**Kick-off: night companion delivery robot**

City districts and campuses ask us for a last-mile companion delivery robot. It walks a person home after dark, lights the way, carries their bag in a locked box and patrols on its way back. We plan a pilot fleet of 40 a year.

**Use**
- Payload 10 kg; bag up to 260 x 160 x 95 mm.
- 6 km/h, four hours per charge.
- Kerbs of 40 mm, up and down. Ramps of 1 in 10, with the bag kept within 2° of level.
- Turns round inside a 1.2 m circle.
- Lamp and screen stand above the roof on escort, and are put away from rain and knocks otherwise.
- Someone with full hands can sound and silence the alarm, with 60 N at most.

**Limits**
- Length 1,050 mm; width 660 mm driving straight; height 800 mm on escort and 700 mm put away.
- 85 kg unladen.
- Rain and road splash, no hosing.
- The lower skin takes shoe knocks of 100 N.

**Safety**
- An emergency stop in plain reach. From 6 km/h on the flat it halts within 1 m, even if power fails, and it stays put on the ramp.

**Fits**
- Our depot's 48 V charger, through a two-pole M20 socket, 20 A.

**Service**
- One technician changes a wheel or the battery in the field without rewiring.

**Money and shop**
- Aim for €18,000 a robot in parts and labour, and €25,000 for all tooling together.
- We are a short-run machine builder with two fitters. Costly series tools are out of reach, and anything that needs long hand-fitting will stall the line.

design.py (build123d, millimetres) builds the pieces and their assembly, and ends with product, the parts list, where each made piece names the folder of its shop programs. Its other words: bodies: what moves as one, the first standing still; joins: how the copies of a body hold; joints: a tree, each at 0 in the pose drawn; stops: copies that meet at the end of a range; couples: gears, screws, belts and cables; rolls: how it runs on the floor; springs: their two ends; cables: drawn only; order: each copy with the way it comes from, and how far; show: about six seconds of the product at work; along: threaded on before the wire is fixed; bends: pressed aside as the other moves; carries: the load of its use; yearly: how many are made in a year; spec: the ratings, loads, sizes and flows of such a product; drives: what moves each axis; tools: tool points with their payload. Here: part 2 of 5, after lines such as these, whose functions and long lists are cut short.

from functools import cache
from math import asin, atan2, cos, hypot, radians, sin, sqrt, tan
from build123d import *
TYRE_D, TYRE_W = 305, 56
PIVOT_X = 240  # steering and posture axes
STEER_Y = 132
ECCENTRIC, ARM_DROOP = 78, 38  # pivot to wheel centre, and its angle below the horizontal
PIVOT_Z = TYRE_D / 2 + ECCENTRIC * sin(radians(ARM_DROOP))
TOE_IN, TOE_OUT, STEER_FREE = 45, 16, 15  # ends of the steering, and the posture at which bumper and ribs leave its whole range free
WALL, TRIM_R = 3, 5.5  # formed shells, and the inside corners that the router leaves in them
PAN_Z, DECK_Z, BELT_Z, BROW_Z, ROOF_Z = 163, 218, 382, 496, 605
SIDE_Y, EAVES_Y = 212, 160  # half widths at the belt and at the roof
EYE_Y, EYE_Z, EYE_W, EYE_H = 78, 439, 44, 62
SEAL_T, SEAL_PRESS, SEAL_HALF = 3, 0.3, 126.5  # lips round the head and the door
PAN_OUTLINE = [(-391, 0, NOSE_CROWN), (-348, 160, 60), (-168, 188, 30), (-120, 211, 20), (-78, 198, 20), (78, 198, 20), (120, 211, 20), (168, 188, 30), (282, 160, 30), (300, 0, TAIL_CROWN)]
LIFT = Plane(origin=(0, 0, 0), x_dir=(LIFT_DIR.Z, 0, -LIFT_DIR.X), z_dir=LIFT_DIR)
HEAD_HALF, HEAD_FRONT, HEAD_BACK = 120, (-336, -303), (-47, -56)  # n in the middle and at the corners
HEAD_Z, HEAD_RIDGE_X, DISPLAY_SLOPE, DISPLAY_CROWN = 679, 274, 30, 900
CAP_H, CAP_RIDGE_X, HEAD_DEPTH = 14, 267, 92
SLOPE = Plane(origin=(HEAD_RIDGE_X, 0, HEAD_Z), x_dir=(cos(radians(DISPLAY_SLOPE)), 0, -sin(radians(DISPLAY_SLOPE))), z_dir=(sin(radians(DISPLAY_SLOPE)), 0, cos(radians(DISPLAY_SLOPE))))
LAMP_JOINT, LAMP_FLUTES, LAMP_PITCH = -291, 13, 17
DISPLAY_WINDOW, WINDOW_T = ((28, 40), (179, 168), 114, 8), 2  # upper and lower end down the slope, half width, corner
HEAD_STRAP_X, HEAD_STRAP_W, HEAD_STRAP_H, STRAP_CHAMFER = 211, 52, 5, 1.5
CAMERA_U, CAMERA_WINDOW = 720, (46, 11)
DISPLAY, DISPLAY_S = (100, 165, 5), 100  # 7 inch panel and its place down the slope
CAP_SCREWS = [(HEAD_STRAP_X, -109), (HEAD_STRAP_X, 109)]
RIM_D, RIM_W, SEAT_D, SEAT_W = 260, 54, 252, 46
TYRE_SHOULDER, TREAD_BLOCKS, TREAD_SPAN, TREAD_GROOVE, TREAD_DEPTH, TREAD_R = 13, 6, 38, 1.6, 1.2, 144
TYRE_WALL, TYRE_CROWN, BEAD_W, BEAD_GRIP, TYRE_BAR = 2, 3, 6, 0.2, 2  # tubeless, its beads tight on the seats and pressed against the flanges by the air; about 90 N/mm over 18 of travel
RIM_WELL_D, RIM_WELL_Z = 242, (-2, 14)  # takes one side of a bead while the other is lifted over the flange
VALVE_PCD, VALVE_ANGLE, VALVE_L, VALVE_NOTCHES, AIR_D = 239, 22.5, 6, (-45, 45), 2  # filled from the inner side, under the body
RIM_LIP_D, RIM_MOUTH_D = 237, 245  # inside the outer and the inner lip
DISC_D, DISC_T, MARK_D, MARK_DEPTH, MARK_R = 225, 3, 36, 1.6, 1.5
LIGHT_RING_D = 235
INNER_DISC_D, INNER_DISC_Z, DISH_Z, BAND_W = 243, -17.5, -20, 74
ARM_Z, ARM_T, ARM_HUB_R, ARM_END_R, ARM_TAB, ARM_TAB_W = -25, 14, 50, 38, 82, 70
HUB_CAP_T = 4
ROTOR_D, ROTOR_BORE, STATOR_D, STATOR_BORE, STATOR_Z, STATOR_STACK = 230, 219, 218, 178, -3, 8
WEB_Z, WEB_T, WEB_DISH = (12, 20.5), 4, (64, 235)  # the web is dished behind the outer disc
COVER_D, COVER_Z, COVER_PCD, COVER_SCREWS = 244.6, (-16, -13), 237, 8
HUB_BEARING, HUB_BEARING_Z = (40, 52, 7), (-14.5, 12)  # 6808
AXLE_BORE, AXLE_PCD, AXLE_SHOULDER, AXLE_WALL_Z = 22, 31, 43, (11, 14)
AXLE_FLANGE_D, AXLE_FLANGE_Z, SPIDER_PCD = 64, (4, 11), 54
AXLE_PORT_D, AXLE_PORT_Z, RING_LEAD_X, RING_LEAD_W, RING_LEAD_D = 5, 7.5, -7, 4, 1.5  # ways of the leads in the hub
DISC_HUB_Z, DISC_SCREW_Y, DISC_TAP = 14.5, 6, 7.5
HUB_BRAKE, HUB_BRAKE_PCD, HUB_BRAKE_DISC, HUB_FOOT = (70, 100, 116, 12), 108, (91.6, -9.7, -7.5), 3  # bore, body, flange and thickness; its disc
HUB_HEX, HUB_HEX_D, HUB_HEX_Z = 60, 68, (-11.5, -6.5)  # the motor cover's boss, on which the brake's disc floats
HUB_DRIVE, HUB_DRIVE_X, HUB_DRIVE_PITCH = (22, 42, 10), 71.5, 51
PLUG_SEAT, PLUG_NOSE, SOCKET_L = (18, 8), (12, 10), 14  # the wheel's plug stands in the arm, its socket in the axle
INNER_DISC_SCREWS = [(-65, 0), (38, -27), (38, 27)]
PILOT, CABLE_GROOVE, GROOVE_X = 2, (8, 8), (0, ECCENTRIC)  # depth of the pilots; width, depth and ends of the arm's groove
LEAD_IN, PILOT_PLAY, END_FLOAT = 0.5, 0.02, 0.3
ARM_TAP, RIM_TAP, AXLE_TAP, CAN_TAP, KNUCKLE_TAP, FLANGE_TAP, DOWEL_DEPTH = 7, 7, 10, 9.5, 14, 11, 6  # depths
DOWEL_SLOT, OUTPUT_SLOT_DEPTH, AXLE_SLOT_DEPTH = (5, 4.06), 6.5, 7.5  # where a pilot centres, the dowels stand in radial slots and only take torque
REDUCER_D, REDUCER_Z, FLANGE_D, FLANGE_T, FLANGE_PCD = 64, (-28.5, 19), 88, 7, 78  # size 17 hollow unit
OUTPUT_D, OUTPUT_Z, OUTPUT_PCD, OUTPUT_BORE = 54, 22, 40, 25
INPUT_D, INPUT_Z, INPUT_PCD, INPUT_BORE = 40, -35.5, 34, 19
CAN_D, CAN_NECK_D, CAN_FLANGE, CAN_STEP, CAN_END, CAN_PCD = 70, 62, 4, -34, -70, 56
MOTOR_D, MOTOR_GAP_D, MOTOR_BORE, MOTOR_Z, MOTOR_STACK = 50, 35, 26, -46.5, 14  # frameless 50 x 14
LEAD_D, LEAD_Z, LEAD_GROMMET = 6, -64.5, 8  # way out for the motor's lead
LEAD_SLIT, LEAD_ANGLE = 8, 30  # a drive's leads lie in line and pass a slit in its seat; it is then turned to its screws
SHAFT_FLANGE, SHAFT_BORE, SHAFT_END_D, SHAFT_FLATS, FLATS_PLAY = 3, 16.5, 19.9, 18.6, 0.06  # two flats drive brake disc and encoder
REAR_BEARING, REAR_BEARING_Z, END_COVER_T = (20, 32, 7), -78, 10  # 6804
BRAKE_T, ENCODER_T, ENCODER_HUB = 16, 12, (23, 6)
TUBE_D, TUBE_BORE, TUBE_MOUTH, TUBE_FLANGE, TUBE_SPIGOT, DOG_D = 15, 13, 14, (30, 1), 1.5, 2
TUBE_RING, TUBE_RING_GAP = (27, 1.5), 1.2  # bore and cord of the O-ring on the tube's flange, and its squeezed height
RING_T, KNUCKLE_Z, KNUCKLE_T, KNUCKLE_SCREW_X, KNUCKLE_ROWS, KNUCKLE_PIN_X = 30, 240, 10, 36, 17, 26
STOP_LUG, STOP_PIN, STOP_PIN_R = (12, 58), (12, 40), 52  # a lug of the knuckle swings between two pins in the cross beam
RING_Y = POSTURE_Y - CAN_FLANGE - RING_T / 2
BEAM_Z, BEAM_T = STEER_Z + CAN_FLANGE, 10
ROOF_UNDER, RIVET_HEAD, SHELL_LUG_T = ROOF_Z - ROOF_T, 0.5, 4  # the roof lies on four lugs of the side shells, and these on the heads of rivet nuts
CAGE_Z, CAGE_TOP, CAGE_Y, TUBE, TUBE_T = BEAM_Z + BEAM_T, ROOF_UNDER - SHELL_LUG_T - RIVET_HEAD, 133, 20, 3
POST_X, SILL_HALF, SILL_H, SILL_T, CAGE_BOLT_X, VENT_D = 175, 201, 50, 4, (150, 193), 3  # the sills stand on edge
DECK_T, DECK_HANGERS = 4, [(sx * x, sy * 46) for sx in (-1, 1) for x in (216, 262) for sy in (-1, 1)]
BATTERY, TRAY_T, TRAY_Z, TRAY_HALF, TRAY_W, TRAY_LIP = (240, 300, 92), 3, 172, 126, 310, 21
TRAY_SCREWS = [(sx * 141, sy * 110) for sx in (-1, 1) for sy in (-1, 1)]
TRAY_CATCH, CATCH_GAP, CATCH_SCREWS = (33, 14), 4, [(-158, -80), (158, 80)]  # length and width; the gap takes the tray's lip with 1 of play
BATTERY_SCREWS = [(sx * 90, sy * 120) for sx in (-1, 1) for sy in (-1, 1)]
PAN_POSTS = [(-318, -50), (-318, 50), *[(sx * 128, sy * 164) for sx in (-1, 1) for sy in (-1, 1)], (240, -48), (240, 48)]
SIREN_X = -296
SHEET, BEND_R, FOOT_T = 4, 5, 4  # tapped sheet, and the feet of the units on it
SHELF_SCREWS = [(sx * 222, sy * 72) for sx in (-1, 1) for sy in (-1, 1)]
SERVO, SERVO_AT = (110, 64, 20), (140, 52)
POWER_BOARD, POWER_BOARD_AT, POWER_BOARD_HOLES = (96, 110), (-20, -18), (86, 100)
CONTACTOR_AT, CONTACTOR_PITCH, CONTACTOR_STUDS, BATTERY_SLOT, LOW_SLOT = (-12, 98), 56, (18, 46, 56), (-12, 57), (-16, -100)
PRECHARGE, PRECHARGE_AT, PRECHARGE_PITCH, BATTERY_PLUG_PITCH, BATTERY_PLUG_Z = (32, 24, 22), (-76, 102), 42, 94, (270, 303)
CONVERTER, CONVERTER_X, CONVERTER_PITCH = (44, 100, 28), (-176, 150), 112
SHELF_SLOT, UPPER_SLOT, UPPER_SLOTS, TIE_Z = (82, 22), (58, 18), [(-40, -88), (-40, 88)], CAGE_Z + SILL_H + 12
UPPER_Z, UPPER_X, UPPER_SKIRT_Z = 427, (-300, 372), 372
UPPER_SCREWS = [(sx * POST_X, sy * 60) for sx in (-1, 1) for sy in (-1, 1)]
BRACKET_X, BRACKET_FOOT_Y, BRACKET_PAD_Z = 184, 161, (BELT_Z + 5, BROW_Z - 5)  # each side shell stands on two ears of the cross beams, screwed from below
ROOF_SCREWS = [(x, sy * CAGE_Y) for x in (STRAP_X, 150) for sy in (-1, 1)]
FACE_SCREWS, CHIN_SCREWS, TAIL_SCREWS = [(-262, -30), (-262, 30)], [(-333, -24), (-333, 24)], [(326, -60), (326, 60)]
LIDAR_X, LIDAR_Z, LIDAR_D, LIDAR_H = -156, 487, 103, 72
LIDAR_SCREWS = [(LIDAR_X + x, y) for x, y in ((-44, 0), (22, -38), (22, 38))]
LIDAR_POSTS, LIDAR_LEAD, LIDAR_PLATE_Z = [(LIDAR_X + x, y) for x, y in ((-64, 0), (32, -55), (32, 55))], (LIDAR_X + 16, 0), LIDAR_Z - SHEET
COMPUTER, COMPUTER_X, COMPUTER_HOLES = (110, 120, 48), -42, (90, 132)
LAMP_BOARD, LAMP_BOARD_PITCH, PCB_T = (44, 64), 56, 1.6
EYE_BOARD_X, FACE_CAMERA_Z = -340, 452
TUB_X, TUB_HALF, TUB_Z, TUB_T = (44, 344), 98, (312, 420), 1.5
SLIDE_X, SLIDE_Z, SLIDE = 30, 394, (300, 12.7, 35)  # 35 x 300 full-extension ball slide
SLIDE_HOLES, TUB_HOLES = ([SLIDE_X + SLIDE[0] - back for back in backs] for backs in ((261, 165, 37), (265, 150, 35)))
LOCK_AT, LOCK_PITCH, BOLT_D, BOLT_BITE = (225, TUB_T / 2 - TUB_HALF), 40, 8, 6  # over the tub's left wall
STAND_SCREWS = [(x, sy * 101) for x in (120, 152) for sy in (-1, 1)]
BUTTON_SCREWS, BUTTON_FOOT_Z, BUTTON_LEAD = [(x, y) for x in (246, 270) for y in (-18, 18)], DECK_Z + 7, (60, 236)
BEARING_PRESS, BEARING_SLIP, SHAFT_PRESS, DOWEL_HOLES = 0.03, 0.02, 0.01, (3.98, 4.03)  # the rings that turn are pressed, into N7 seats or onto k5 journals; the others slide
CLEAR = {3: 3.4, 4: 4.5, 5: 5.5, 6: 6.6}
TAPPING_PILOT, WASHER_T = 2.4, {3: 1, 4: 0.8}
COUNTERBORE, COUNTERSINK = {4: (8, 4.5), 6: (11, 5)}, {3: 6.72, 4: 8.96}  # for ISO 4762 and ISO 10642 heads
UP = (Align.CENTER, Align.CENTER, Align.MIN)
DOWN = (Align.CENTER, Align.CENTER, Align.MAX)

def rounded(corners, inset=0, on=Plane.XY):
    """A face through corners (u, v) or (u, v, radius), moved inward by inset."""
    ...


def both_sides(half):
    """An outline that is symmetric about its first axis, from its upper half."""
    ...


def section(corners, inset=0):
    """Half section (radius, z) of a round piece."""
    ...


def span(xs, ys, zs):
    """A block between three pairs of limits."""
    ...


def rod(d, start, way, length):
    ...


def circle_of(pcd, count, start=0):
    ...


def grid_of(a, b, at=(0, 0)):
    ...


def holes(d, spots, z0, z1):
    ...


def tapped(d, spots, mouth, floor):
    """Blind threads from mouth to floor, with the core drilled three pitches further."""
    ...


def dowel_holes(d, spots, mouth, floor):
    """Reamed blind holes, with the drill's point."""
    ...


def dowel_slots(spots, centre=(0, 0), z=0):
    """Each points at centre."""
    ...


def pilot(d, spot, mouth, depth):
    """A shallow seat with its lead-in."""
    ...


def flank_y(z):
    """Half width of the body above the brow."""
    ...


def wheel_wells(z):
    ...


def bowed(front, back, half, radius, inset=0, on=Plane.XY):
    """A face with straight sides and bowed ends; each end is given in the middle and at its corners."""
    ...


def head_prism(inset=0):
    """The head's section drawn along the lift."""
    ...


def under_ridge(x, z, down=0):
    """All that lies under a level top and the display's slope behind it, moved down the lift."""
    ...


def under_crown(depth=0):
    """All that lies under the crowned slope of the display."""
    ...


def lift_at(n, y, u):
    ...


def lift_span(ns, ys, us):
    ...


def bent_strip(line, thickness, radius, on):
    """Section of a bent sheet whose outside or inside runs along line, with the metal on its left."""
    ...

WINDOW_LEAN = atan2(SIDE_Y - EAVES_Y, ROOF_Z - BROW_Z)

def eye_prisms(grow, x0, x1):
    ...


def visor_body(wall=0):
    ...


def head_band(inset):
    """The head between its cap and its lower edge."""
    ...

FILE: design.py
def make_lamp_panel():
    with BuildPart() as panel:
        add(head_band(1) & lift_span((-400, LAMP_JOINT), (-150, 150), (400, 800)))
        add(head_prism(1 + WALL + 2), mode=Mode.SUBTRACT)
        flutes = [lift_span((-400, HEAD_FRONT[1]), (y - 3, y + 3), (400, 800)) for y in (LAMP_PITCH * (k - LAMP_FLUTES // 2) for k in range(LAMP_FLUTES))]
        add([flute.cut(head_prism(3.5)) & span((0, 400), (-150, 150), (ROOF_Z - WALL, HEAD_Z)) for flute in flutes], mode=Mode.SUBTRACT)  # they end above the roof's seal
    return panel.part


def window_prism(grow=0):
    return Solid.extrude(bowed(*DISPLAY_WINDOW, -grow, SLOPE.offset(-6)), SLOPE.z_dir * 20)


CAMERA_N = HEAD_BACK[0] - 2.5  # back of the camera's window


def make_head_cap():
    w, h = CAMERA_WINDOW
    with BuildPart() as cap:
        add(head_prism() & under_crown() & span((0, 500), (-150, 150), (500, HEAD_Z)))
        add(under_ridge(CAP_RIDGE_X, HEAD_Z - CAP_H), mode=Mode.SUBTRACT)
        add(head_prism(1 + WALL) & under_crown(4) & span((0, 500), (-150, 150), (500, HEAD_Z - WALL)), mode=Mode.SUBTRACT)
        add(holes(10, CAP_SCREWS, HEAD_Z - CAP_H, HEAD_Z - 1))  # bosses and display seat
        add(SLOPE.location * span((DISPLAY_S - 54, DISPLAY_S + 54), (-87, 87), (0, 10)) & under_crown(3))
        add(lift_span((CAMERA_N - 3, CAMERA_N), (-w / 2 - 3, w / 2 + 3), (CAMERA_U - h / 2 - 2, CAMERA_U + h / 2 + 2)))
        add(window_prism(0.2).cut(under_crown(WINDOW_T)), mode=Mode.SUBTRACT)
        add(SLOPE.location * span((DISPLAY_S - 44, DISPLAY_S + 44), (-78, 78), (-5, 15)), mode=Mode.SUBTRACT)
        add(lift_span((CAMERA_N, 0), (-w / 2 - 0.2, w / 2 + 0.2), (CAMERA_U - h / 2 - 0.2, CAMERA_U + h / 2 + 0.2)), mode=Mode.SUBTRACT)
        add(rod(7, lift_at(CAMERA_N - 4, 0, CAMERA_U), LIFT.x_dir, 5), mode=Mode.SUBTRACT)
        with Locations(*[(x, y, HEAD_Z) for x, y in CAP_SCREWS]):
            CounterBoreHole(1.6, 3.2, CAP_H - 4, CAP_H)
    return cap.part


def make_display_window():
    with BuildPart() as window:
        add(window_prism() & under_crown())
        add(under_crown(WINDOW_T), mode=Mode.SUBTRACT)
    return window.part


def make_camera_window():
    with BuildPart() as window:
        Box(*CAMERA_WINDOW, WINDOW_T, align=UP)
    return window.part


def make_head_strap():
    with BuildPart() as strap:
        with BuildSketch():
            RectangleRounded(HEAD_STRAP_W, 2 * HEAD_HALF, 4)
        extrude(amount=HEAD_STRAP_H)
        chamfer(strap.edges().group_by(Axis.Z)[-1], STRAP_CHAMFER)
    return strap.part


# ---- Wheel, outside

def tyre_air():
    """Half section of the room between the beads; the shoulders are thicker than the crown."""
    seat, bead, wall = SEAT_D / 2, SEAT_W / 2 - BEAD_W, TYRE_W / 2 - TYRE_WALL
    return both_sides([(seat - 1, bead), (seat + 0.5, bead), (RIM_D / 2 + 1.6, SEAT_W / 2 - 1.4, 3), (RIM_D / 2 + 4.2, wall), (TYRE_D / 2 - TYRE_CROWN, wall, TYRE_SHOULDER + 1)])


def make_tyre():
    r, w, g, depth = TYRE_D / 2, TYRE_W / 2, TREAD_GROOVE, TREAD_DEPTH
    half = [(SEAT_D / 2 - BEAD_GRIP, SEAT_W / 2), (RIM_D / 2, SEAT_W / 2), (RIM_D / 2, RIM_W / 2 - 0.5), (RIM_D / 2 + 4, w), (r, w, TYRE_SHOULDER)]
    with BuildPart() as tyre:
        revolve(section(both_sides(half)), Axis.Z)
        with BuildSketch(Plane.XZ) as cross:  # a groove runs round each tread block: over the crown, and along both shoulders
            add(rounded(both_sides([(TREAD_R - g / 2, w + 2), (r + 2, w + 2)])))
            add(rounded(both_sides([(RIM_D / 2, w - depth), (r - depth, w - depth, TYRE_SHOULDER - depth)])), mode=Mode.SUBTRACT)
        grooves = [Solid.extrude(cross.sketch.face().moved(Pos(0, -g / 2, 0)), (0, g, 0)).rotate(Axis.Z, s * TREAD_SPAN / 2) for s in (-1, 1)]
        grooves += [Solid.revolve(section([(TREAD_R - g, s * (w - 2)), (TREAD_R + g / 2, s * (w - 2)), (TREAD_R + g / 2, s * (w + 1)), (TREAD_R - g, s * (w + 1))]), TREAD_SPAN + 1, Axis.Z).rotate(Axis.Z, -(TREAD_SPAN + 1) / 2) for s in (-1, 1)]
        with PolarLocations(0, TREAD_BLOCKS):
            add(grooves, mode=Mode.SUBTRACT)
        revolve(section(tyre_air()), Axis.Z, mode=Mode.SUBTRACT)
    return tyre.part


DISC_SEAT_Z = HUB_BEARING_Z[1] + HUB_BEARING[2]
AXLE_Z, DISC_SCREWS, DISC_CONE_R = (ARM_Z - PILOT, DISC_SEAT_Z - 0.2), [(0, -DISC_SCREW_Y), (0, DISC_SCREW_Y)], 44
RING_LEAD_SLOT = (-DISC_CONE_R - RING_LEAD_W / 2, RING_LEAD_X)


def outer_disc_section():
    """A spigot in the axle's bore, a collar that clamps the outer bearing's inner ring, and a cone that runs out into the plate."""
    face, spigot, seat, r = RIM_W / 2, AXLE_BORE / 2 - 0.03, AXLE_SHOULDER / 2, DISC_D / 2
    return [(0, DISC_HUB_Z), (spigot - LEAD_IN, DISC_HUB_Z), (spigot, DISC_HUB_Z + LEAD_IN), (spigot, DISC_SEAT_Z), (seat, DISC_SEAT_Z), (seat, DISC_SEAT_Z + 3), (DISC_CONE_R, face - DISC_T),
            (r, face - DISC_T), (r, face - 0.6), (r - 0.6, face), (0, face)]


def make_outer_disc():
    face = RIM_W / 2
    with BuildPart() as disc:
        revolve(section(outer_disc_section()), Axis.Z)
        with Locations((ECCENTRIC, 0, face)):  # pivot mark
            Cylinder(MARK_D / 2, MARK_DEPTH, align=DOWN, mode=Mode.SUBTRACT)
        fillet(disc.edges().filter_by_position(Axis.Z, face - MARK_DEPTH - 0.01, face - MARK_DEPTH + 0.01), MARK_R)
        add(tapped(4, DISC_SCREWS, DISC_HUB_Z, DISC_HUB_Z + DISC_TAP), mode=Mode.SUBTRACT)
        with BuildSketch(Plane.XY.offset(DISC_HUB_Z)):  # way of the ring's lead
            with Locations((sum(RING_LEAD_SLOT) / 2, 0)):
                SlotCenterToCenter(RING_LEAD_SLOT[1] - RING_LEAD_SLOT[0], RING_LEAD_W)
        extrude(amount=face - DISC_T - DISC_HUB_Z, mode=Mode.SUBTRACT)
    return disc.part


def make_light_ring():
    back, r = RIM_W / 2 - DISC_T, DISC_D / 2
    with BuildPart() as ring:
        revolve(section([(r - 7, back - 2), (LIGHT_RING_D / 2, back - 2), (LIGHT_RING_D / 2, back + 1.2), (r + 0.2, back + 1.2), (r + 0.2, back), (r - 7, back)]), Axis.Z)
    return ring.part


def make_inner_disc():
    r = INNER_DISC_D / 2
    with BuildPart() as disc:
        revolve(section([(0, INNER_DISC_Z), (r, INNER_DISC_Z), (r, ARM_Z), (r - 2.5, ARM_Z), (r - 12, DISH_Z), (0, DISH_Z)]), Axis.Z)
        with BuildSketch(Plane.XY.offset(ARM_Z)):
            Rectangle(2 * r, BAND_W)
            Circle(r - 1, mode=Mode.INTERSECT)
        extrude(amount=DISH_Z - ARM_Z)
        Hole(AXLE_SHOULDER / 2 + 0.4)
        add(holes(6, [circle_of(VALVE_PCD, 1, angle)[0] for angle in VALVE_NOTCHES], ARM_Z, INNER_DISC_Z), mode=Mode.SUBTRACT)  # for the pump's needle
        with Locations(*[(x, y, INNER_DISC_Z) for x, y in INNER_DISC_SCREWS]):
            CounterSinkHole(CLEAR[3] / 2, COUNTERSINK[3] / 2, counter_sink_angle=90)
    return disc.part


def make_hub_cap():
    with BuildPart() as cap:
        Cylinder(ARM_HUB_R, HUB_CAP_T, align=UP)
        chamfer(cap.edges().sort_by(Axis.Z)[-1], 1.5)
        with Locations((ECCENTRIC, 0)):
            Hole(REDUCER_D / 2 + 1.5)
    return cap.part


ARM_OUTPUT_HOLES, AXLE_HOLES = [(ECCENTRIC + x, y) for x, y in circle_of(OUTPUT_PCD, 6, 30)], circle_of(AXLE_PCD, 6, 30)
ARM_OUTPUT_DOWELS, AXLE_DOWEL = [(ECCENTRIC + x, y) for x, y in circle_of(OUTPUT_PCD, 2, 120)], circle_of(AXLE_PCD, 1, 180)
FLANGE_SEAT_D, FLANGE_SEAT_DEPTH = TUBE_FLANGE[0] + 0.4, TUBE_FLANGE[1] + TUBE_RING_GAP  # an O-ring in it clamps the cable tube's flange on the reducer's output


def make_arm():
    inner = ARM_Z - ARM_T
    lean = atan2(ARM_HUB_R - ARM_END_R, sqrt(ECCENTRIC ** 2 - (ARM_HUB_R - ARM_END_R) ** 2))
    with BuildPart() as arm:
        with BuildSketch(Plane.XY.offset(inner)) as plan:
            Circle(ARM_HUB_R)
            with Locations((ECCENTRIC, 0)):
                Circle(ARM_END_R)
            add(rounded(both_sides([(x + r * sin(lean), r * cos(lean)) for x, r in ((0, ARM_HUB_R), (ECCENTRIC, ARM_END_R))])))
            Rectangle(ARM_TAB, ARM_TAB_W, align=(Align.MAX, Align.CENTER))
            fillet([v for v in plan.vertices() if abs(abs(v.Y) - ARM_TAB_W / 2) < 1e-3 and v.X < 0], 6)
        extrude(amount=ARM_T)
        with BuildSketch(Plane.XY.offset(ARM_Z)):  # cable groove
            with Locations((sum(GROOVE_X) / 2, 0)):
                SlotCenterToCenter(GROOVE_X[1] - GROOVE_X[0], CABLE_GROOVE[0])
        extrude(amount=-CABLE_GROOVE[1], mode=Mode.SUBTRACT)
        add([pilot(HUB_BEARING[0], (0, 0), ARM_Z, -PILOT), pilot(OUTPUT_D + PILOT_PLAY, (ECCENTRIC, 0), inner, PILOT)], mode=Mode.SUBTRACT)
        add(holes(TUBE_MOUTH, [(ECCENTRIC, 0)], inner, ARM_Z) + holes(FLANGE_SEAT_D, [(ECCENTRIC, 0)], inner, inner + PILOT + FLANGE_SEAT_DEPTH), mode=Mode.SUBTRACT)
        add(holes(PLUG_SEAT[0], [(0, 0)], ARM_Z, ARM_Z - PILOT - PLUG_SEAT[1]), mode=Mode.SUBTRACT)
        extrude(dowel_slots(ARM_OUTPUT_DOWELS, (ECCENTRIC, 0), inner + PILOT), OUTPUT_SLOT_DEPTH, mode=Mode.SUBTRACT)
        extrude(dowel_slots(AXLE_DOWEL, z=ARM_Z - PILOT), -AXLE_SLOT_DEPTH, mode=Mode.SUBTRACT)
        with Locations(*[(x, y, ARM_Z) for x, y in ARM_OUTPUT_HOLES]):
            CounterBoreHole(CLEAR[4] / 2, COUNTERBORE[4][0] / 2, COUNTERBORE[4][1])
        with Locations(Pos(0, 0, inner) * Rot(180, 0, 0)), Locations(*AXLE_HOLES):
            CounterBoreHole(CLEAR[4] / 2, COUNTERBORE[4][0] / 2, COUNTERBORE[4][1])
        add(tapped(3, INNER_DISC_SCREWS, ARM_Z, ARM_Z - ARM_TAP), mode=Mode.SUBTRACT)
    return arm.part


COVER_HOLES, VALVE = circle_of(COVER_PCD, COVER_SCREWS), circle_of(VALVE_PCD, 1, VALVE_ANGLE)
AIR_WAY = Plane(origin=(*circle_of(SEAT_D, 1, VALVE_ANGLE)[0], COVER_Z[1] + VALVE_L + 1), z_dir=(-VALVE[0][0], -VALVE[0][1], 0))


def rim_section():
    r, w, (web0, web1), bearing, shoulder = RIM_D / 2, RIM_W / 2, WEB_Z, (HUB_BEARING[1] - BEARING_PRESS) / 2, STATOR_Z + STATOR_STACK + 1
    lip, mouth, rotor, bore = RIM_LIP_D / 2, RIM_MOUTH_D / 2, ROTOR_D / 2, HUB_BEARING[1] / 2 - 2
    return [(bore, web1), (lip, web1), (lip, w - 1), (lip + 1, w), (r - 1, w), (r, w - 1), (r, SEAT_W / 2), (SEAT_D / 2, SEAT_W / 2), (SEAT_D / 2, -SEAT_W / 2), (r, -SEAT_W / 2), (r, 1 - w), (r - 1, -w),
            (mouth + LEAD_IN, -w), (mouth, LEAD_IN - w), (mouth, COVER_Z[1]), (rotor + LEAD_IN, COVER_Z[1]), (rotor, COVER_Z[1] + LEAD_IN), (rotor, shoulder), (rotor - 2, shoulder), (rotor - 2, web0),
            (bearing + LEAD_IN, web0), (bearing, web0 + LEAD_IN), (bearing, web0 + HUB_BEARING[2]), (bore, web0 + HUB_BEARING[2])]


def make_rim():
    with BuildPart() as rim:
        revolve(section(rim_section()), Axis.Z)
        add([ring(*WEB_DISH, WEB_Z[0] + WEB_T, WEB_Z[1]), ring(RIM_WELL_D, RIM_D, *RIM_WELL_Z)], mode=Mode.SUBTRACT)
        add(tapped(3, COVER_HOLES, COVER_Z[1], COVER_Z[1] + RIM_TAP) + tapped(5, VALVE, COVER_Z[1], COVER_Z[1] + VALVE_L), mode=Mode.SUBTRACT)
        add(rod(AIR_D, AIR_WAY.origin, AIR_WAY.z_dir, (SEAT_D - VALVE_PCD) / 2), mode=Mode.SUBTRACT)
    return rim.part


# ---- Hub motor

def motor_cover_section():
    (z0, z1), seat, low, spigot, bore = COVER_Z, (HUB_BEARING[1] - BEARING_PRESS) / 2, HUB_BEARING_Z[0], ROTOR_D / 2 - PILOT_PLAY, HUB_BEARING[1] / 2 - 2
    (root, top), boss = HUB_HEX_Z, HUB_HEX_D / 2
    return [(bore, z0), (COVER_D / 2, z0), (COVER_D / 2, z1), (spigot, z1), (spigot, root - LEAD_IN), (spigot - LEAD_IN, root), (boss, root), (boss, top - 1), (HUB_HEX / 2 - 1, top),
            (seat + LEAD_IN, top), (seat, top - LEAD_IN), (seat, low), (bore, low)]


def hexagon(across, z):
    return rounded(circle_of(across / cos(radians(30)), 6), on=Plane.XY.offset(z))


def make_motor_cover():
    with BuildPart() as cover:
        revolve(section(motor_cover_section()), Axis.Z)
        add(ring(HUB_HEX - 2, HUB_HEX_D + 4, *HUB_HEX_Z).cut(Solid.extrude(hexagon(HUB_HEX, COVER_Z[0]), (0, 0, 20))), mode=Mode.SUBTRACT)
        add(holes(CLEAR[3], VALVE, *COVER_Z), mode=Mode.SUBTRACT)
        with Locations(Pos(0, 0, COVER_Z[0]) * Rot(180, 0, 0)), Locations(*COVER_HOLES):
            CounterSinkHole(CLEAR[3] / 2, COUNTERSINK[3] / 2, counter_sink_angle=90)
    return cover.part


SPIDER_T, SPIDER_SCREWS = 3, circle_of(SPIDER_PCD, 4, 45)
SPIDER_Z = AXLE_FLANGE_Z[0] - SPIDER_T
HUB_BRAKE_SCREWS, HUB_DRIVE_SCREWS = circle_of(HUB_BRAKE_PCD, 3, 90), [(HUB_DRIVE_X, s * HUB_DRIVE_PITCH / 2) for s in (-1, 1)]


def axle_section():
    journal, shoulder, flange, bore, (z0, z1) = (HUB_BEARING[0] - BEARING_SLIP) / 2, AXLE_SHOULDER / 2, AXLE_FLANGE_D / 2, AXLE_BORE / 2, AXLE_Z
    inner, outer = HUB_BEARING_Z[0] + HUB_BEARING[2] + END_FLOAT, HUB_BEARING_Z[1]
    return [(bore, z0), (journal - LEAD_IN, z0), (journal, z0 + LEAD_IN), (journal, inner), (shoulder, inner), (shoulder, AXLE_FLANGE_Z[0]), (flange, AXLE_FLANGE_Z[0]), (flange, AXLE_FLANGE_Z[1]),
            (shoulder, AXLE_FLANGE_Z[1]), (shoulder, outer), (journal, outer), (journal, z1 - LEAD_IN), (journal - LEAD_IN, z1), (bore, z1), (bore, AXLE_WALL_Z[1]), (0, AXLE_WALL_Z[1]),
            (0, AXLE_WALL_Z[0]), (bore, AXLE_WALL_Z[0])]


def axle_spacer_section():
    """Between the arm and the inner bearing, which keeps its end float"""
    bore, outside, top = HUB_BEARING[0] / 2 + 0.05, AXLE_SHOULDER / 2, HUB_BEARING_Z[0] - END_FLOAT
    return [(bore, ARM_Z), (outside, ARM_Z), (outside, top), (bore + LEAD_IN, top), (bore, top - LEAD_IN)]


def make_axle_spacer():
    with BuildPart() as spacer:
        revolve(section(axle_spacer_section()), Axis.Z)
    return spacer.part


def make_axle():
    with BuildPart() as axle:
        revolve(section(axle_section()), Axis.Z)
        add(tapped(4, AXLE_HOLES, AXLE_Z[0], AXLE_Z[0] + AXLE_TAP) + holes(4, SPIDER_SCREWS, *AXLE_FLANGE_Z), mode=Mode.SUBTRACT)
        add(holes(CLEAR[4], DISC_SCREWS, *AXLE_WALL_Z) + holes(RING_LEAD_W, [(RING_LEAD_X, 0)], *AXLE_WALL_Z), mode=Mode.SUBTRACT)
        add(dowel_holes(DOWEL_HOLES[0], AXLE_DOWEL, AXLE_Z[0], AXLE_Z[0] + DOWEL_DEPTH), mode=Mode.SUBTRACT)
        add(rod(AXLE_PORT_D, (-AXLE_FLANGE_D, 0, AXLE_PORT_Z), (1, 0, 0), 2 * AXLE_FLANGE_D), mode=Mode.SUBTRACT)
    return axle.part


def ring(bore, outside, z0, z1):
    return Solid.revolve(section([(bore / 2, z0), (outside / 2, z0), (outside / 2, z1), (bore / 2, z1)]), 360, Axis.Z)


def make_hub_stator():
    spider = (SPIDER_Z, SPIDER_Z + SPIDER_T)
    with BuildPart() as stator:
        add(ring(STATOR_BORE, STATOR_D, STATOR_Z, STATOR_Z + STATOR_STACK))
        with Locations((0, 0, STATOR_Z + STATOR_STACK / 2)), PolarLocations((STATOR_D + STATOR_BORE) / 4 + 1, 36):  # coils
            Box(13, 14, STATOR_STACK + 8)
        add(ring(AXLE_SHOULDER + 0.1, STATOR_BORE + 1, *spider))
        add(holes(44, circle_of(128, 6), *spider) + holes(CLEAR[4], SPIDER_SCREWS, *spider) + holes(3, HUB_BRAKE_SCREWS + HUB_DRIVE_SCREWS, *spider), mode=Mode.SUBTRACT)
    return stator.part


def make_hub_brake():
    """Hangs on the stator's spider; its springs clamp the disc unless its coil is fed."""
    (bore, body, flange, thickness), (disc, z0, z1) = HUB_BRAKE, HUB_BRAKE_DISC
    with BuildPart() as brake:
        add([ring(bore, body, SPIDER_Z - thickness, SPIDER_Z), ring(bore, flange, SPIDER_Z - HUB_FOOT, SPIDER_Z)])
        add(holes(disc + 0.4, [(0, 0)], z0 - 0.1, z1 + 0.1) + holes(CLEAR[3], HUB_BRAKE_SCREWS, SPIDER_Z - HUB_FOOT, SPIDER_Z), mode=Mode.SUBTRACT)
    return brake.part


def make_hub_brake_disc():
    d, z0, z1 = HUB_BRAKE_DISC
    with BuildPart() as disc:
        add(holes(d, [(0, 0)], z0, z1))
        extrude(hexagon(HUB_HEX + FLATS_PLAY, z0), z1 - z0, mode=Mode.SUBTRACT)
    return disc.part


def make_hub_drive():
    """Hangs under z = 0, the spider, which takes its heat; its terminals stand through a window."""
    with BuildPart() as drive:
        Box(*HUB_DRIVE, align=DOWN)
        Box(HUB_DRIVE[0], HUB_DRIVE_PITCH + 9, HUB_FOOT, align=DOWN)
        Box(10, 16, AXLE_FLANGE_Z[1] - SPIDER_Z - 0.5, align=UP)
        add(holes(CLEAR[3], [(0, y) for x, y in HUB_DRIVE_SCREWS], -HUB_FOOT, 0), mode=Mode.SUBTRACT)
    return drive.part


def make_wheel_plug():
    """z = 0 is the axle's end."""
    with BuildPart() as plug:
        Cylinder(PLUG_SEAT[0] / 2 - 0.05, PLUG_SEAT[1], align=DOWN)
        Cylinder(PLUG_NOSE[0] / 2, PLUG_NOSE[1], align=UP)
        chamfer(plug.edges().sort_by(Axis.Z)[-1], 1)
        with Locations((PLUG_NOSE[0] / 2, 0)):  # key
            Box(2, 2, PLUG_NOSE[1] - 2, align=UP)
    return plug.part


def make_wheel_socket():
    with BuildPart() as socket:
        Cylinder(AXLE_BORE / 2 - 0.05, SOCKET_L, align=UP)
        add(pilot(PLUG_NOSE[0] + 0.2, (0, 0), 0, PLUG_NOSE[1] + 0.5), mode=Mode.SUBTRACT)
        with Locations((PLUG_NOSE[0] / 2, 0)):
            Box(2.4, 2.4, PLUG_NOSE[1], align=UP, mode=Mode.SUBTRACT)
    return socket.part


def make_hub_rotor():
    with BuildPart() as rotor:
        add(ring(ROTOR_BORE + 5, ROTOR_D - 0.05, STATOR_Z - 1, STATOR_Z + STATOR_STACK + 1))
        with Locations((0, 0, STATOR_Z + STATOR_STACK / 2)), PolarLocations(ROTOR_BORE / 2 + 1.7, 40):  # magnets
            Box(3, 14, STATOR_STACK)
    return rotor.part


def bearing_ring(size, outer):
    bore, outside, width = size
    step = (outside - bore) * 0.3
    with BuildPart() as race:
        add(ring(bore + step + 0.1, outside, 0, width) if outer else ring(bore, bore + step, 0, width))
        chamfer(race.edges().filter_by(GeomType.CIRCLE).group_by(SortBy.RADIUS)[-1 if outer else 0], 0.3)
    return race.part


def make_led_ring():
    with BuildPart() as strip:
        add(ring(DISC_D - 28, DISC_D - 16, RIM_W / 2 - DISC_T - 2, RIM_W / 2 - DISC_T))
    return strip.part


# ---- Joint drive

FLANGE_HOLES, SEAT_HOLES = circle_of(FLANGE_PCD, 6, LEAD_ANGLE), circle_of(FLANGE_PCD, 6)  # as a drive sees them, with its leads along x, and as its seat does
OUTPUT_HOLES, OUTPUT_DOWELS, INPUT_HOLES, CAN_HOLES = circle_of(OUTPUT_PCD, 6), circle_of(OUTPUT_PCD, 2, 90), circle_of(INPUT_PCD, 3), circle_of(CAN_PCD, 3, 60)
COVER_END = CAN_END - END_COVER_T


def make_reducer_housing():
    with BuildPart() as housing:
        add(ring(OUTPUT_BORE, REDUCER_D, *REDUCER_Z))
        chamfer(housing.edges().filter_by(GeomType.CIRCLE).group_by(SortBy.RADIUS)[-1], 0.8)
        add(ring(REDUCER_D - 2, FLANGE_D, 0, FLANGE_T))
        add(holes(OUTPUT_D + 0.2, [(0, 0)], 2, OUTPUT_Z) + holes(CLEAR[4], FLANGE_HOLES, 0, FLANGE_T), mode=Mode.SUBTRACT)
    return housing.part


def make_reducer_output():
    with BuildPart() as output:
        add(ring(OUTPUT_BORE, OUTPUT_D, 2.2, OUTPUT_Z))
        chamfer(output.edges().filter_by(GeomType.CIRCLE).group_by(SortBy.RADIUS)[-1], 0.5)
        add(holes(4, OUTPUT_HOLES, OUTPUT_Z - 11, OUTPUT_Z) + holes(DOWEL_HOLES[0], OUTPUT_DOWELS, OUTPUT_Z - DOWEL_DEPTH, OUTPUT_Z), mode=Mode.SUBTRACT)
    return output.part


def make_reducer_input():
    with BuildPart() as shaft:
        add([ring(INPUT_BORE, 24.8, INPUT_Z, OUTPUT_Z - 2), ring(INPUT_BORE, INPUT_D, INPUT_Z, REDUCER_Z[0] - 0.2)])
        add(holes(3, INPUT_HOLES, INPUT_Z, INPUT_Z + 6), mode=Mode.SUBTRACT)
    return shaft.part


def motor_can_section():
    seat, barrel, unit, neck, floor = MOTOR_D / 2 + 0.025, CAN_D / 2 - PILOT_PLAY, (REDUCER_D + PILOT_PLAY) / 2, CAN_NECK_D / 2, REDUCER_Z[0] - 1
    return [(unit + LEAD_IN, 0), (FLANGE_D / 2, 0), (FLANGE_D / 2, -CAN_FLANGE), (barrel, -CAN_FLANGE), (barrel, CAN_STEP + 1), (barrel - 1, CAN_STEP), (neck, CAN_STEP), (neck, CAN_END),
            (seat + LEAD_IN, CAN_END), (seat, CAN_END + LEAD_IN), (seat, MOTOR_Z), (MOTOR_D / 2 - 1, MOTOR_Z), (MOTOR_D / 2 - 1, floor), (unit, floor), (unit, -LEAD_IN)]


def make_motor_can():
    with BuildPart() as can:
        revolve(section(motor_can_section()), Axis.Z)
        add(holes(CLEAR[4], FLANGE_HOLES, -CAN_FLANGE, 0) + tapped(3, CAN_HOLES, CAN_END, CAN_END + CAN_TAP), mode=Mode.SUBTRACT)
        add(rod(LEAD_D, (0, 0, LEAD_Z), (1, 0, 0), CAN_D), mode=Mode.SUBTRACT)
    return can.part

def bearing_cover_section():
    spigot, seat, bore, top = MOTOR_D / 2, (REAR_BEARING[1] + BEARING_SLIP) / 2, REAR_BEARING[1] / 2 - 2, CAN_END + PILOT
    return [(bore, COVER_END), (CAN_NECK_D / 2, COVER_END), (CAN_NECK_D / 2, CAN_END), (spigot, CAN_END), (spigot, top - LEAD_IN), (spigot - LEAD_IN, top), (seat + LEAD_IN, top), (seat, top - LEAD_IN),
            (seat, REAR_BEARING_Z - END_FLOAT), (bore, REAR_BEARING_Z - END_FLOAT)]


def make_bearing_cover():
    with BuildPart() as cover:
        revolve(section(bearing_cover_section()), Axis.Z)
        add(holes(CLEAR[3], CAN_HOLES, COVER_END, CAN_END), mode=Mode.SUBTRACT)
    return cover.part


def rotor_shaft_section(brake):
    end, seat, journal, bore = COVER_END - brake - 5.5, MOTOR_BORE / 2 - 0.015, (REAR_BEARING[0] + SHAFT_PRESS) / 2, SHAFT_BORE / 2
    back, shoulder, spigot = INPUT_Z - SHAFT_FLANGE, REAR_BEARING_Z + REAR_BEARING[2], INPUT_BORE / 2 - 0.01
    return [(bore, INPUT_Z + 3), (spigot - 0.4, INPUT_Z + 3), (spigot, INPUT_Z + 2.6), (spigot, INPUT_Z), (INPUT_D / 2, INPUT_Z), (INPUT_D / 2, back), (14, back), (14, MOTOR_Z), (seat, MOTOR_Z),
            (seat, MOTOR_Z - MOTOR_STACK - 1), (11.5, MOTOR_Z - MOTOR_STACK - 4), (11.5, shoulder), (journal, shoulder), (journal, REAR_BEARING_Z), (SHAFT_END_D / 2, REAR_BEARING_Z - LEAD_IN),
            (SHAFT_END_D / 2, end + LEAD_IN), (SHAFT_END_D / 2 - LEAD_IN, end), (bore, end)]


FLATS_Z = COVER_END + 0.5


def make_rotor_shaft(brake=0):
    with BuildPart() as shaft:
        revolve(section(rotor_shaft_section(brake)), Axis.Z)
        add(holes(CLEAR[3], INPUT_HOLES, INPUT_Z - SHAFT_FLANGE, INPUT_Z), mode=Mode.SUBTRACT)
        add([span((-10, 10), (s * SHAFT_FLATS / 2, s * 12), (FLATS_Z - 30, FLATS_Z)) for s in (-1, 1)], mode=Mode.SUBTRACT)
    return shaft.part


def flatted_ring(outside, z0, z1):
    """Slides on the flats of a rotor shaft."""
    half = (SHAFT_FLATS + FLATS_PLAY) / 2
    with BuildPart() as part:
        add(holes(outside, [(0, 0)], z0, z1))
        add(holes(SHAFT_END_D + FLATS_PLAY, [(0, 0)], z0, z1)[0] & span((-12, 12), (-half, half), (z0, z1)), mode=Mode.SUBTRACT)
    return part.part


def make_steering_shaft():
    return make_rotor_shaft(0)


def make_posture_shaft():
    return make_rotor_shaft(BRAKE_T)


HUB_SCREW_Z = -ENCODER_T - ENCODER_HUB[1] / 2 - 0.25


def cable_tube_section(brake):
    """A spigot in the reducer's output centres it, and a flange on that face keeps it square."""
    end, top, r, bore = COVER_END - brake - ENCODER_T - ENCODER_HUB[1], OUTPUT_Z + TUBE_FLANGE[1], TUBE_D / 2, TUBE_BORE / 2
    spigot, flange, under = (OUTPUT_BORE - PILOT_PLAY) / 2, TUBE_FLANGE[0] / 2, OUTPUT_Z - TUBE_SPIGOT
    return [(bore, end), (r - 0.4, end), (r, end + 0.4), (r, under), (spigot - 0.4, under), (spigot, under + 0.4), (spigot, OUTPUT_Z), (flange, OUTPUT_Z), (flange, top),
            (TUBE_MOUTH / 2, top), (bore, top - (TUBE_MOUTH - TUBE_BORE) / 2)]


def make_cable_tube(brake=0):
    with BuildPart() as tube:
        revolve(section(cable_tube_section(brake)), Axis.Z)
        add(rod(DOG_D, (0, 0, COVER_END - brake + HUB_SCREW_Z), (1, 0, 0), TUBE_D), mode=Mode.SUBTRACT)
    return tube.part


def make_steering_tube():
    return make_cable_tube(0)


def make_posture_tube():
    return make_cable_tube(BRAKE_T)


def make_tube_ring():
    bore, cord = TUBE_RING
    with BuildPart() as o_ring:
        Torus((bore + cord) / 2, cord / 2)
    return o_ring.part


def make_joint_stator():
    with BuildPart() as stator:
        add([ring(MOTOR_GAP_D, MOTOR_D, MOTOR_Z - MOTOR_STACK, MOTOR_Z), ring(MOTOR_GAP_D + 1, MOTOR_D - 3.2, MOTOR_Z - MOTOR_STACK - 6, MOTOR_Z + 4)])
    return stator.part


def make_joint_rotor():
    with BuildPart() as rotor:
        add(ring(MOTOR_BORE, MOTOR_GAP_D - 1.2, MOTOR_Z - MOTOR_STACK, MOTOR_Z))
    return rotor.part


def drum_case(thickness, room):
    """Case of a brake or an encoder, hanging below z = 0."""
    with BuildPart() as case:
        add(ring(REAR_BEARING[0] + 1, CAN_NECK_D, -thickness, 0))
        add(holes(room[0], [(0, 0)], *room[1:]) + holes(CLEAR[3], CAN_HOLES, -thickness, 0), mode=Mode.SUBTRACT)
    return case.part


def make_encoder_output_ring():
    """Runs in the case and carries the cable tube's free end; the dog of a set screw stands in a hole of the tube."""
    (hub, length), bore = ENCODER_HUB, TUBE_D + 0.04
    with BuildPart() as part:
        add([ring(bore, 33, -10.5, -7), ring(bore, REAR_BEARING[0], -ENCODER_T - 0.5, -10.5), ring(bore, hub, -ENCODER_T - length, -ENCODER_T - 0.5)])
        add(rod(3, (0, 0, HUB_SCREW_Z), (1, 0, 0), hub), mode=Mode.SUBTRACT)
    return part.part


def plain_ring(bore, outside, z0, z1):
    with BuildPart() as part:
        add(ring(bore, outside, z0, z1))
    return part.part


KNUCKLE_SCREWS, KNUCKLE_PINS = grid_of(2 * KNUCKLE_SCREW_X, KNUCKLE_ROWS), [(-KNUCKLE_PIN_X, 0), (KNUCKLE_PIN_X, 0)]
RING_TOP = Plane(origin=(0, KNUCKLE_Z - PIVOT_Z, -RING_T / 2), x_dir=(1, 0, 0), z_dir=(0, 1, 0))


def lead_slit(way, at=(0, 0)):
    """Through the rim of a drive's seat, toward +y or -y."""
    corners = [(at[0] + s * LEAD_SLIT / 2, at[1] + way * r, LEAD_SLIT / 2 - 0.5) for s, r in ((-1, CAN_D / 2 - 8), (1, CAN_D / 2 - 8), (1, FLANGE_D / 2 + 6), (-1, FLANGE_D / 2 + 6))]
    return rounded(corners)


def knuckle_ring_plan():
    r, top = FLANGE_D / 2, KNUCKLE_Z - PIVOT_Z
    with BuildSketch() as plan:
        Circle(r)
        Rectangle(2 * r, top, align=(Align.CENTER, Align.MIN))
        split(bisect_by=Plane.XZ.offset(-top), keep=Keep.TOP)
    return plan.sketch.face()


def make_knuckle_ring():
    """z = 0 is the can's seat, y points up. The reducer's flange ties it across its slit."""
    outline = knuckle_ring_plan()
    with BuildPart() as knuckle:
        extrude(outline, RING_T, dir=(0, 0, -1))
        add([pilot(CAN_D, (0, 0), 0, -RING_T), *tapped(4, SEAT_HOLES, 0, -FLANGE_TAP)], mode=Mode.SUBTRACT)
        extrude(lead_slit(-1), -RING_T, mode=Mode.SUBTRACT)
        seats = tapped(6, KNUCKLE_SCREWS, 0, -KNUCKLE_TAP) + dowel_holes(DOWEL_HOLES[0], KNUCKLE_PINS, 0, -DOWEL_DEPTH)
        add([RING_TOP.location * hole for hole in seats], mode=Mode.SUBTRACT)
    return knuckle.part


KNUCKLE_REACH = RING_Y - STEER_Y
KNUCKLE_PLAN = [(STOP_LUG[0] / 2, -STOP_LUG[1], 2), (STOP_LUG[0] / 2, -30, 5.5), (30, -30, 18), (30, 0, 20), (FLANGE_D / 2, KNUCKLE_REACH - RING_T / 2 - 6, 20), (FLANGE_D / 2, KNUCKLE_REACH + RING_T / 2, 3)]
PLATE_SCREWS, PLATE_PINS = ([(x, y + KNUCKLE_REACH) for x, y in spots] for spots in (KNUCKLE_SCREWS, KNUCKLE_PINS))
KNUCKLE_FUNNEL = (24, 3)  # lets the cables turn up into the tube


def make_knuckle_plate():
    """The steering axis is z; y points to the wheel."""
    with BuildPart() as plate:
        extrude(rounded([*KNUCKLE_PLAN, *[(-x, y, r) for x, y, r in KNUCKLE_PLAN[::-1]]]), KNUCKLE_T)
        add([pilot(OUTPUT_D + PILOT_PLAY, (0, 0), KNUCKLE_T, -PILOT), pilot(KNUCKLE_FUNNEL[0], (0, 0), 0, KNUCKLE_FUNNEL[1])], mode=Mode.SUBTRACT)
        add(holes(TUBE_MOUTH, [(0, 0)], 0, KNUCKLE_T) + holes(FLANGE_SEAT_D, [(0, 0)], KNUCKLE_T - PILOT - FLANGE_SEAT_DEPTH, KNUCKLE_T), mode=Mode.SUBTRACT)
        add(holes(CLEAR[4], OUTPUT_HOLES, 0, KNUCKLE_T) + holes(DOWEL_HOLES[1], PLATE_PINS, 0, KNUCKLE_T), mode=Mode.SUBTRACT)
        extrude(dowel_slots(OUTPUT_DOWELS, z=KNUCKLE_T - PILOT), -OUTPUT_SLOT_DEPTH, mode=Mode.SUBTRACT)
        with Locations(*[(x, y, KNUCKLE_T) for x, y in PLATE_SCREWS]):
            CounterBoreHole(CLEAR[6] / 2, COUNTERBORE[6][0] / 2, COUNTERBORE[6][1])
    return plate.part


# ---- Frame

BEAM_FLANGE_HOLES = [(x, y + s * STEER_Y) for s in (-1, 1) for x, y in SEAT_HOLES]
STOP_ASIDE = asin((STOP_LUG[0] + STOP_PIN[0]) / 2 / STOP_PIN_R)  # between the middles of lug and pin as they meet
BEAM_STOPS = [(STOP_PIN_R * sin(a), s * (STEER_Y - STOP_PIN_R * cos(a))) for s in (-1, 1) for a in (-radians(TOE_OUT) - STOP_ASIDE, radians(TOE_IN) + STOP_ASIDE)]
BEAM_EARS, STOP_PIN_HOLE = [(PIVOT_X - BRACKET_X, s * BRACKET_FOOT_Y) for s in (-1, 1)], STOP_PIN[0] - 0.02
BEAM_M6 = [(PIVOT_X - x, y) for x, y in DECK_HANGERS if x > 0] + [(PIVOT_X - x, s * CAGE_Y) for x in CAGE_BOLT_X for s in (-1, 1)]
BEAM_M4 = BEAM_FLANGE_HOLES + [(PIVOT_X - x, y) for x, y in SHELF_SCREWS if x > 0]
BEAM_W, BEAM_HORN, BEAM_GUSSET, BEAM_EAR = 76, (PIVOT_X - CAGE_BOLT_X[0] + 12, 26), 60, 11


def beam_plan():
    """A horn under each sill, with a gusset for the stop pin and an ear for the side shell."""
    (x, y), inner, outer, r = BEAM_EARS[1], CAGE_Y - BEAM_HORN[1] / 2, CAGE_Y + BEAM_HORN[1] / 2, FLANGE_D / 2
    half = [(-BEAM_W / 2, STEER_Y - r, 20), (-r, STEER_Y - r / 2, 20), (-r, STEER_Y + r, r), (x + BEAM_EAR, STEER_Y + r, BEAM_EAR), (x + BEAM_EAR, outer, 8), (BEAM_HORN[0], outer, 8),
            (BEAM_HORN[0], inner, 8), (BEAM_GUSSET + 12, inner, 8), (BEAM_W / 2, inner - BEAM_GUSSET + 12, 20)]
    return rounded(both_sides(half))


def make_cross_beam():
    """x points to the middle of the robot."""
    with BuildPart() as beam:
        extrude(beam_plan(), BEAM_T)
        add([pilot(CAN_D, (0, s * STEER_Y), 0, BEAM_T) for s in (-1, 1)] + holes(4, BEAM_M4, 0, BEAM_T) + holes(6, BEAM_M6, 0, BEAM_T), mode=Mode.SUBTRACT)
        add(holes(STOP_PIN_HOLE, BEAM_STOPS, 0, BEAM_T) + holes(CLEAR[5], BEAM_EARS, 0, BEAM_T), mode=Mode.SUBTRACT)
        for s in (-1, 1):
            extrude(lead_slit(s, (0, s * STEER_Y)), BEAM_T, mode=Mode.SUBTRACT)
    return beam.part


POST_L, ROOF_RAIL_L, CROSS_L = CAGE_TOP - CAGE_Z - SILL_H - TUBE, 2 * POST_X + TUBE, 2 * CAGE_Y - TUBE
POST_Z, POST_VENTS = CAGE_Z + SILL_H + POST_L / 2, [(-POST_X, 0), (POST_X, 0)]
# Each tube lies along x about its middle: length, places of its holes, and their size in the upper and the lower wall. Screw heads pass the upper wall.
CAGE_TUBES = {"sill": (2 * SILL_HALF, [s * x for x in CAGE_BOLT_X for s in (-1, 1)], 11, CLEAR[6]),
              "post": (POST_L, [], 0, 0),
              "roof rail": (ROOF_RAIL_L, [x for x, y in ROOF_SCREWS if y > 0], 6, 0),
              "cross tube": (CROSS_L, [y for x, y in UPPER_SCREWS if x > 0], 8, CLEAR[4])}


def cage_tube(name, height=TUBE, wall=TUBE_T):
    length, places, upper, lower = CAGE_TUBES[name]
    with BuildPart() as tube:
        with BuildSketch(Plane.YZ):
            Rectangle(TUBE, height)
            Rectangle(TUBE - 2 * wall, height - 2 * wall, mode=Mode.SUBTRACT)
        extrude(amount=length / 2, both=True)
        for d, face in ((upper, height / 2), (lower, -height / 2)):
            if d:
                add(holes(d, [(x, 0) for x in places], 0, face), mode=Mode.SUBTRACT)
    return tube.part


def make_cage_sill():
    """Carries the body between the cross beams, and vents the posts that are welded onto it."""
    with BuildPart() as sill:
        add(cage_tube("sill", SILL_H, SILL_T))
        add(holes(VENT_D, POST_VENTS, 0, SILL_H / 2), mode=Mode.SUBTRACT)
    return sill.part


def make_cage_post():
    return cage_tube("post")


def make_cage_roof_rail():
    return cage_tube("roof rail")


def make_cage_cross_tube():
    return cage_tube("cross tube")


SIREN_SCREWS = [(SIREN_X - 36, 0), (SIREN_X + 36, 0)]
CONVERTER_SCREWS = [(x, s * CONVERTER_PITCH / 2) for x in CONVERTER_X for s in (-1, 1)]
DECK_TAPS = {4: PAN_POSTS + BUTTON_SCREWS + SIREN_SCREWS + CONVERTER_SCREWS + TRAY_SCREWS + CATCH_SCREWS}
SIREN_LEAD, CAMERA_LEAD = (SIREN_X, 44), (222, 0)


def make_deck():
    with BuildPart() as deck:
        with BuildSketch():
            add(rounded(both_sides(PAN_OUTLINE), WALL + 0.6))
            add(wheel_wells(0), mode=Mode.SUBTRACT)
            RectangleRounded(BATTERY[0] + 5, BATTERY[1] + 5, 5, mode=Mode.SUBTRACT)
            for d, spots in ((CLEAR[6], DECK_HANGERS), (CLEAR[4], CHIN_SCREWS), (8, [SIREN_LEAD, CAMERA_LEAD]), *DECK_TAPS.items()):
                with Locations(*spots):
                    Circle(d / 2, mode=Mode.SUBTRACT)
        extrude(amount=DECK_T)
    return deck.part


def make_battery_tray():
    lip = DECK_Z - DECK_T - TRAY_T
    line = [(-TRAY_HALF - TRAY_LIP, lip), (-TRAY_HALF, lip), (-TRAY_HALF, TRAY_Z), (TRAY_HALF, TRAY_Z), (TRAY_HALF, lip), (TRAY_HALF + TRAY_LIP, lip)]
    with BuildPart() as tray:
        extrude(bent_strip(line, TRAY_T, BEND_R, Plane.XZ), TRAY_W / 2, both=True)
        add(holes(CLEAR[4], TRAY_SCREWS, lip, lip + TRAY_T) + holes(CLEAR[6], BATTERY_SCREWS, TRAY_Z, TRAY_Z + TRAY_T), mode=Mode.SUBTRACT)
    return tray.part


def make_tray_catch():
    """Bears the tray's lip when the tray's screws are out, and turns aside on its own slackened screw; x points to the tray."""
    length, width = TRAY_CATCH
    with BuildPart() as catch:
        with BuildSketch():
            with Locations(((length - width) / 2, 0)):
                SlotOverall(length, width)
            Circle(CLEAR[4] / 2, mode=Mode.SUBTRACT)
        extrude(amount=SHEET)
    return catch.part


CORNERS = [(-1, -1), (-1, 1), (1, -1), (1, 1)]
SERVO_SCREWS = [(sx * SERVO_AT[0] + s * (SERVO[0] / 2 - 5), sy * SERVO_AT[1]) for sx, sy in CORNERS for s in (-1, 1)]
POWER_BOARD_SCREWS = grid_of(*POWER_BOARD_HOLES, POWER_BOARD_AT)
CONTACTOR_SCREWS, PRECHARGE_SCREWS, BATTERY_PLUG_SCREWS = ([(x + s * pitch / 2, y) for s in (-1, 1)] for (x, y), pitch in
                                                           ((CONTACTOR_AT, CONTACTOR_PITCH), (PRECHARGE_AT, PRECHARGE_PITCH), (BATTERY_SLOT, BATTERY_PLUG_PITCH)))
SHELF_TAPS = {4: SERVO_SCREWS + CONTACTOR_SCREWS + PRECHARGE_SCREWS + BATTERY_PLUG_SCREWS, 3: POWER_BOARD_SCREWS}


def make_shelf():
    half = CAGE_Y - TUBE / 2 - 2
    with BuildPart() as shelf:
        with BuildSketch():
            add(rounded(both_sides([(-232, 86, 6), (-198, 86, 6), (-198, half, 6), (198, half, 6), (198, 86, 6), (232, 86, 6)])))
            with Locations(BATTERY_SLOT, LOW_SLOT):
                SlotOverall(*SHELF_SLOT, mode=Mode.SUBTRACT)
            for d, spots in ((CLEAR[4], SHELF_SCREWS), (8, [(x, y) for x, y in DECK_HANGERS if abs(x) < PIVOT_X]), *SHELF_TAPS.items()):
                with Locations(*spots):
                    Circle(d / 2, mode=Mode.SUBTRACT)
        extrude(amount=SHEET)
    return shelf.part


SKIRT_Y = TUB_HALF + SLIDE[1]
COMPUTER_SCREWS = grid_of(*COMPUTER_HOLES, (COMPUTER_X, 0))
LOCK_SCREWS, BOLT_HOLE = [(LOCK_AT[0] + s * LOCK_PITCH / 2, LOCK_AT[1]) for s in (-1, 1)], BOLT_D + 1
UPPER_TAPS = UPPER_SCREWS + FACE_SCREWS + TAIL_SCREWS + COMPUTER_SCREWS + LIDAR_POSTS + STAND_SCREWS + LOCK_SCREWS


def make_upper_deck():
    """Carries computer, lidar and lift, and is the lid of the box."""
    y, under = SKIRT_Y, UPPER_Z - SHEET
    with BuildPart() as deck:
        extrude(bent_strip([(-y, UPPER_SKIRT_Z), (-y, under), (y, under), (y, UPPER_SKIRT_Z)], SHEET, BEND_R, Plane.YZ.offset(UPPER_X[0])), UPPER_X[1] - UPPER_X[0])
        with BuildSketch(Plane.XY.offset(under)):
            with Locations(*UPPER_SLOTS):
                SlotOverall(*UPPER_SLOT)
            for d, spots in ((BOLT_HOLE, [LOCK_AT]), (4, UPPER_TAPS)):
                with Locations(*spots):
                    Circle(d / 2)
        extrude(amount=SHEET, mode=Mode.SUBTRACT)
        add([rod(4, (x, -150, SLIDE_Z), (0, 1, 0), 300) for x in SLIDE_HOLES], mode=Mode.SUBTRACT)
    return deck.part


def make_lidar_plate():
    with BuildPart() as plate:
        with BuildSketch():
            add(rounded([(LIDAR_X + 1.3 * (x - LIDAR_X), 1.3 * y, 10) for x, y in LIDAR_POSTS]))
            for d, spots in ((CLEAR[4], LIDAR_POSTS + LIDAR_SCREWS), (16, [LIDAR_LEAD])):
                with Locations(*spots):
                    Circle(d / 2, mode=Mode.SUBTRACT)
        extrude(amount=SHEET)
    return plate.part


BRACKET_DEPTH, BRACKET_FOOT = SIDE_Y - WALL - CAGE_Y - TUBE / 2 - 0.2, SIDE_Y - WALL - BRACKET_FOOT_Y


def make_shell_bracket():
    """Stands on the pad that is bonded into the side shell; y runs up. It leans on the cage's post, and its leg stands on the cross beam."""
    (low, high), near, far = BRACKET_PAD_Z, BRACKET_FOOT - 9, BRACKET_FOOT + 9
    web = [(low, 0), (high, 0), (high, BRACKET_DEPTH), (high - 24, BRACKET_DEPTH), (high - 44, far), (CAGE_Z, far), (CAGE_Z, near)]
    with BuildPart() as bracket:
        add(span((-14, 14), (low, high), (0, 4)))
        extrude(rounded(web, on=Plane.YZ), 8, both=True)
        add(rod(6, (0, CAGE_Z, BRACKET_FOOT), (0, 1, 0), 12), mode=Mode.SUBTRACT)
    return bracket.part


def make_shell_lug():
    """Bonded under the side shell's top edge; a roof screw passes through it. Drawn for the right side, with that screw at the origin."""
    inside, (z0, z1) = lambda z: flank_y(z) - WALL / cos(WINDOW_LEAN), (ROOF_UNDER - SHELL_LUG_T, ROOF_UNDER)
    foot, pad = z0 - 9, 5
    corners = [(SEAL_HALF + 0.5, z0), (inside(z0) - 9, z0), (inside(foot) - pad * cos(WINDOW_LEAN), foot - pad * sin(WINDOW_LEAN)), (inside(foot), foot), (inside(z1), z1), (SEAL_HALF + 0.5, z1)]
    with BuildPart() as lug:
        extrude(rounded([(y - CAGE_Y, z - z0) for y, z in corners], on=Plane.YZ), 20, both=True)
        add(holes(CLEAR[4], [(0, 0)], 0, SHELL_LUG_T), mode=Mode.SUBTRACT)
    return lug.part


EYE_BOARD_SCREWS = [(side * EYE_Y, EYE_Z + s * LAMP_BOARD_PITCH / 2) for side in (-1, 1) for s in (-1, 1)]
FACE_PLATE_T, FACE_CAMERA = 8, (22, 90, 25)


def make_face_carrier():
    front = EYE_BOARD_X - FACE_PLATE_T
    with BuildPart() as carrier:
        add(span((front, EYE_BOARD_X), (-104, 104), (EYE_Z - 35, EYE_Z + 35)))
        add([hood & visor_body(WALL) for hood in eye_prisms(3, -390, front)])
        add(eye_prisms(0.2, -390, front), mode=Mode.SUBTRACT)
        add(span((EYE_BOARD_X, FACE_SCREWS[0][0] + 9), (-44, 44), (UPPER_Z, UPPER_Z + 6)))
        add([span((front, EYE_BOARD_X), (s * EYE_Y - 19, s * EYE_Y + 19), (EYE_Z - 23, EYE_Z + 23)) for s in (-1, 1)], mode=Mode.SUBTRACT)
        add([rod(TAPPING_PILOT, (front, y, z), (1, 0, 0), FACE_PLATE_T) for y, z in EYE_BOARD_SCREWS], mode=Mode.SUBTRACT)
        add([rod(d, (front, y, FACE_CAMERA_Z), (1, 0, 0), FACE_PLATE_T) for y, d in ((-22.5, CLEAR[3]), (22.5, CLEAR[3]), (0, 12))], mode=Mode.SUBTRACT)
        add(holes(CLEAR[4], FACE_SCREWS, UPPER_Z, UPPER_Z + 6), mode=Mode.SUBTRACT)
    return carrier.part


def make_chin_block():
    """Bonded into the visor's foot; takes a knock there to the deck."""
    (x, y), top = CHIN_SCREWS[1], DECK_Z + 30
    with BuildPart() as chin:
        side_view = [(x - 7, DECK_Z), (x + 8, DECK_Z), (x + 8, top), (x - 20, top), (x - 20, DECK_Z + 16)]
        extrude(rounded(side_view, on=Plane.XZ), y + 12, both=True)
        add(visor_body(WALL), mode=Mode.INTERSECT)
        add(holes(5, CHIN_SCREWS, DECK_Z, DECK_Z + 10) + holes(6, SIREN_SCREWS[:1], DECK_Z, DECK_Z + 2), mode=Mode.SUBTRACT)
    return chin.part
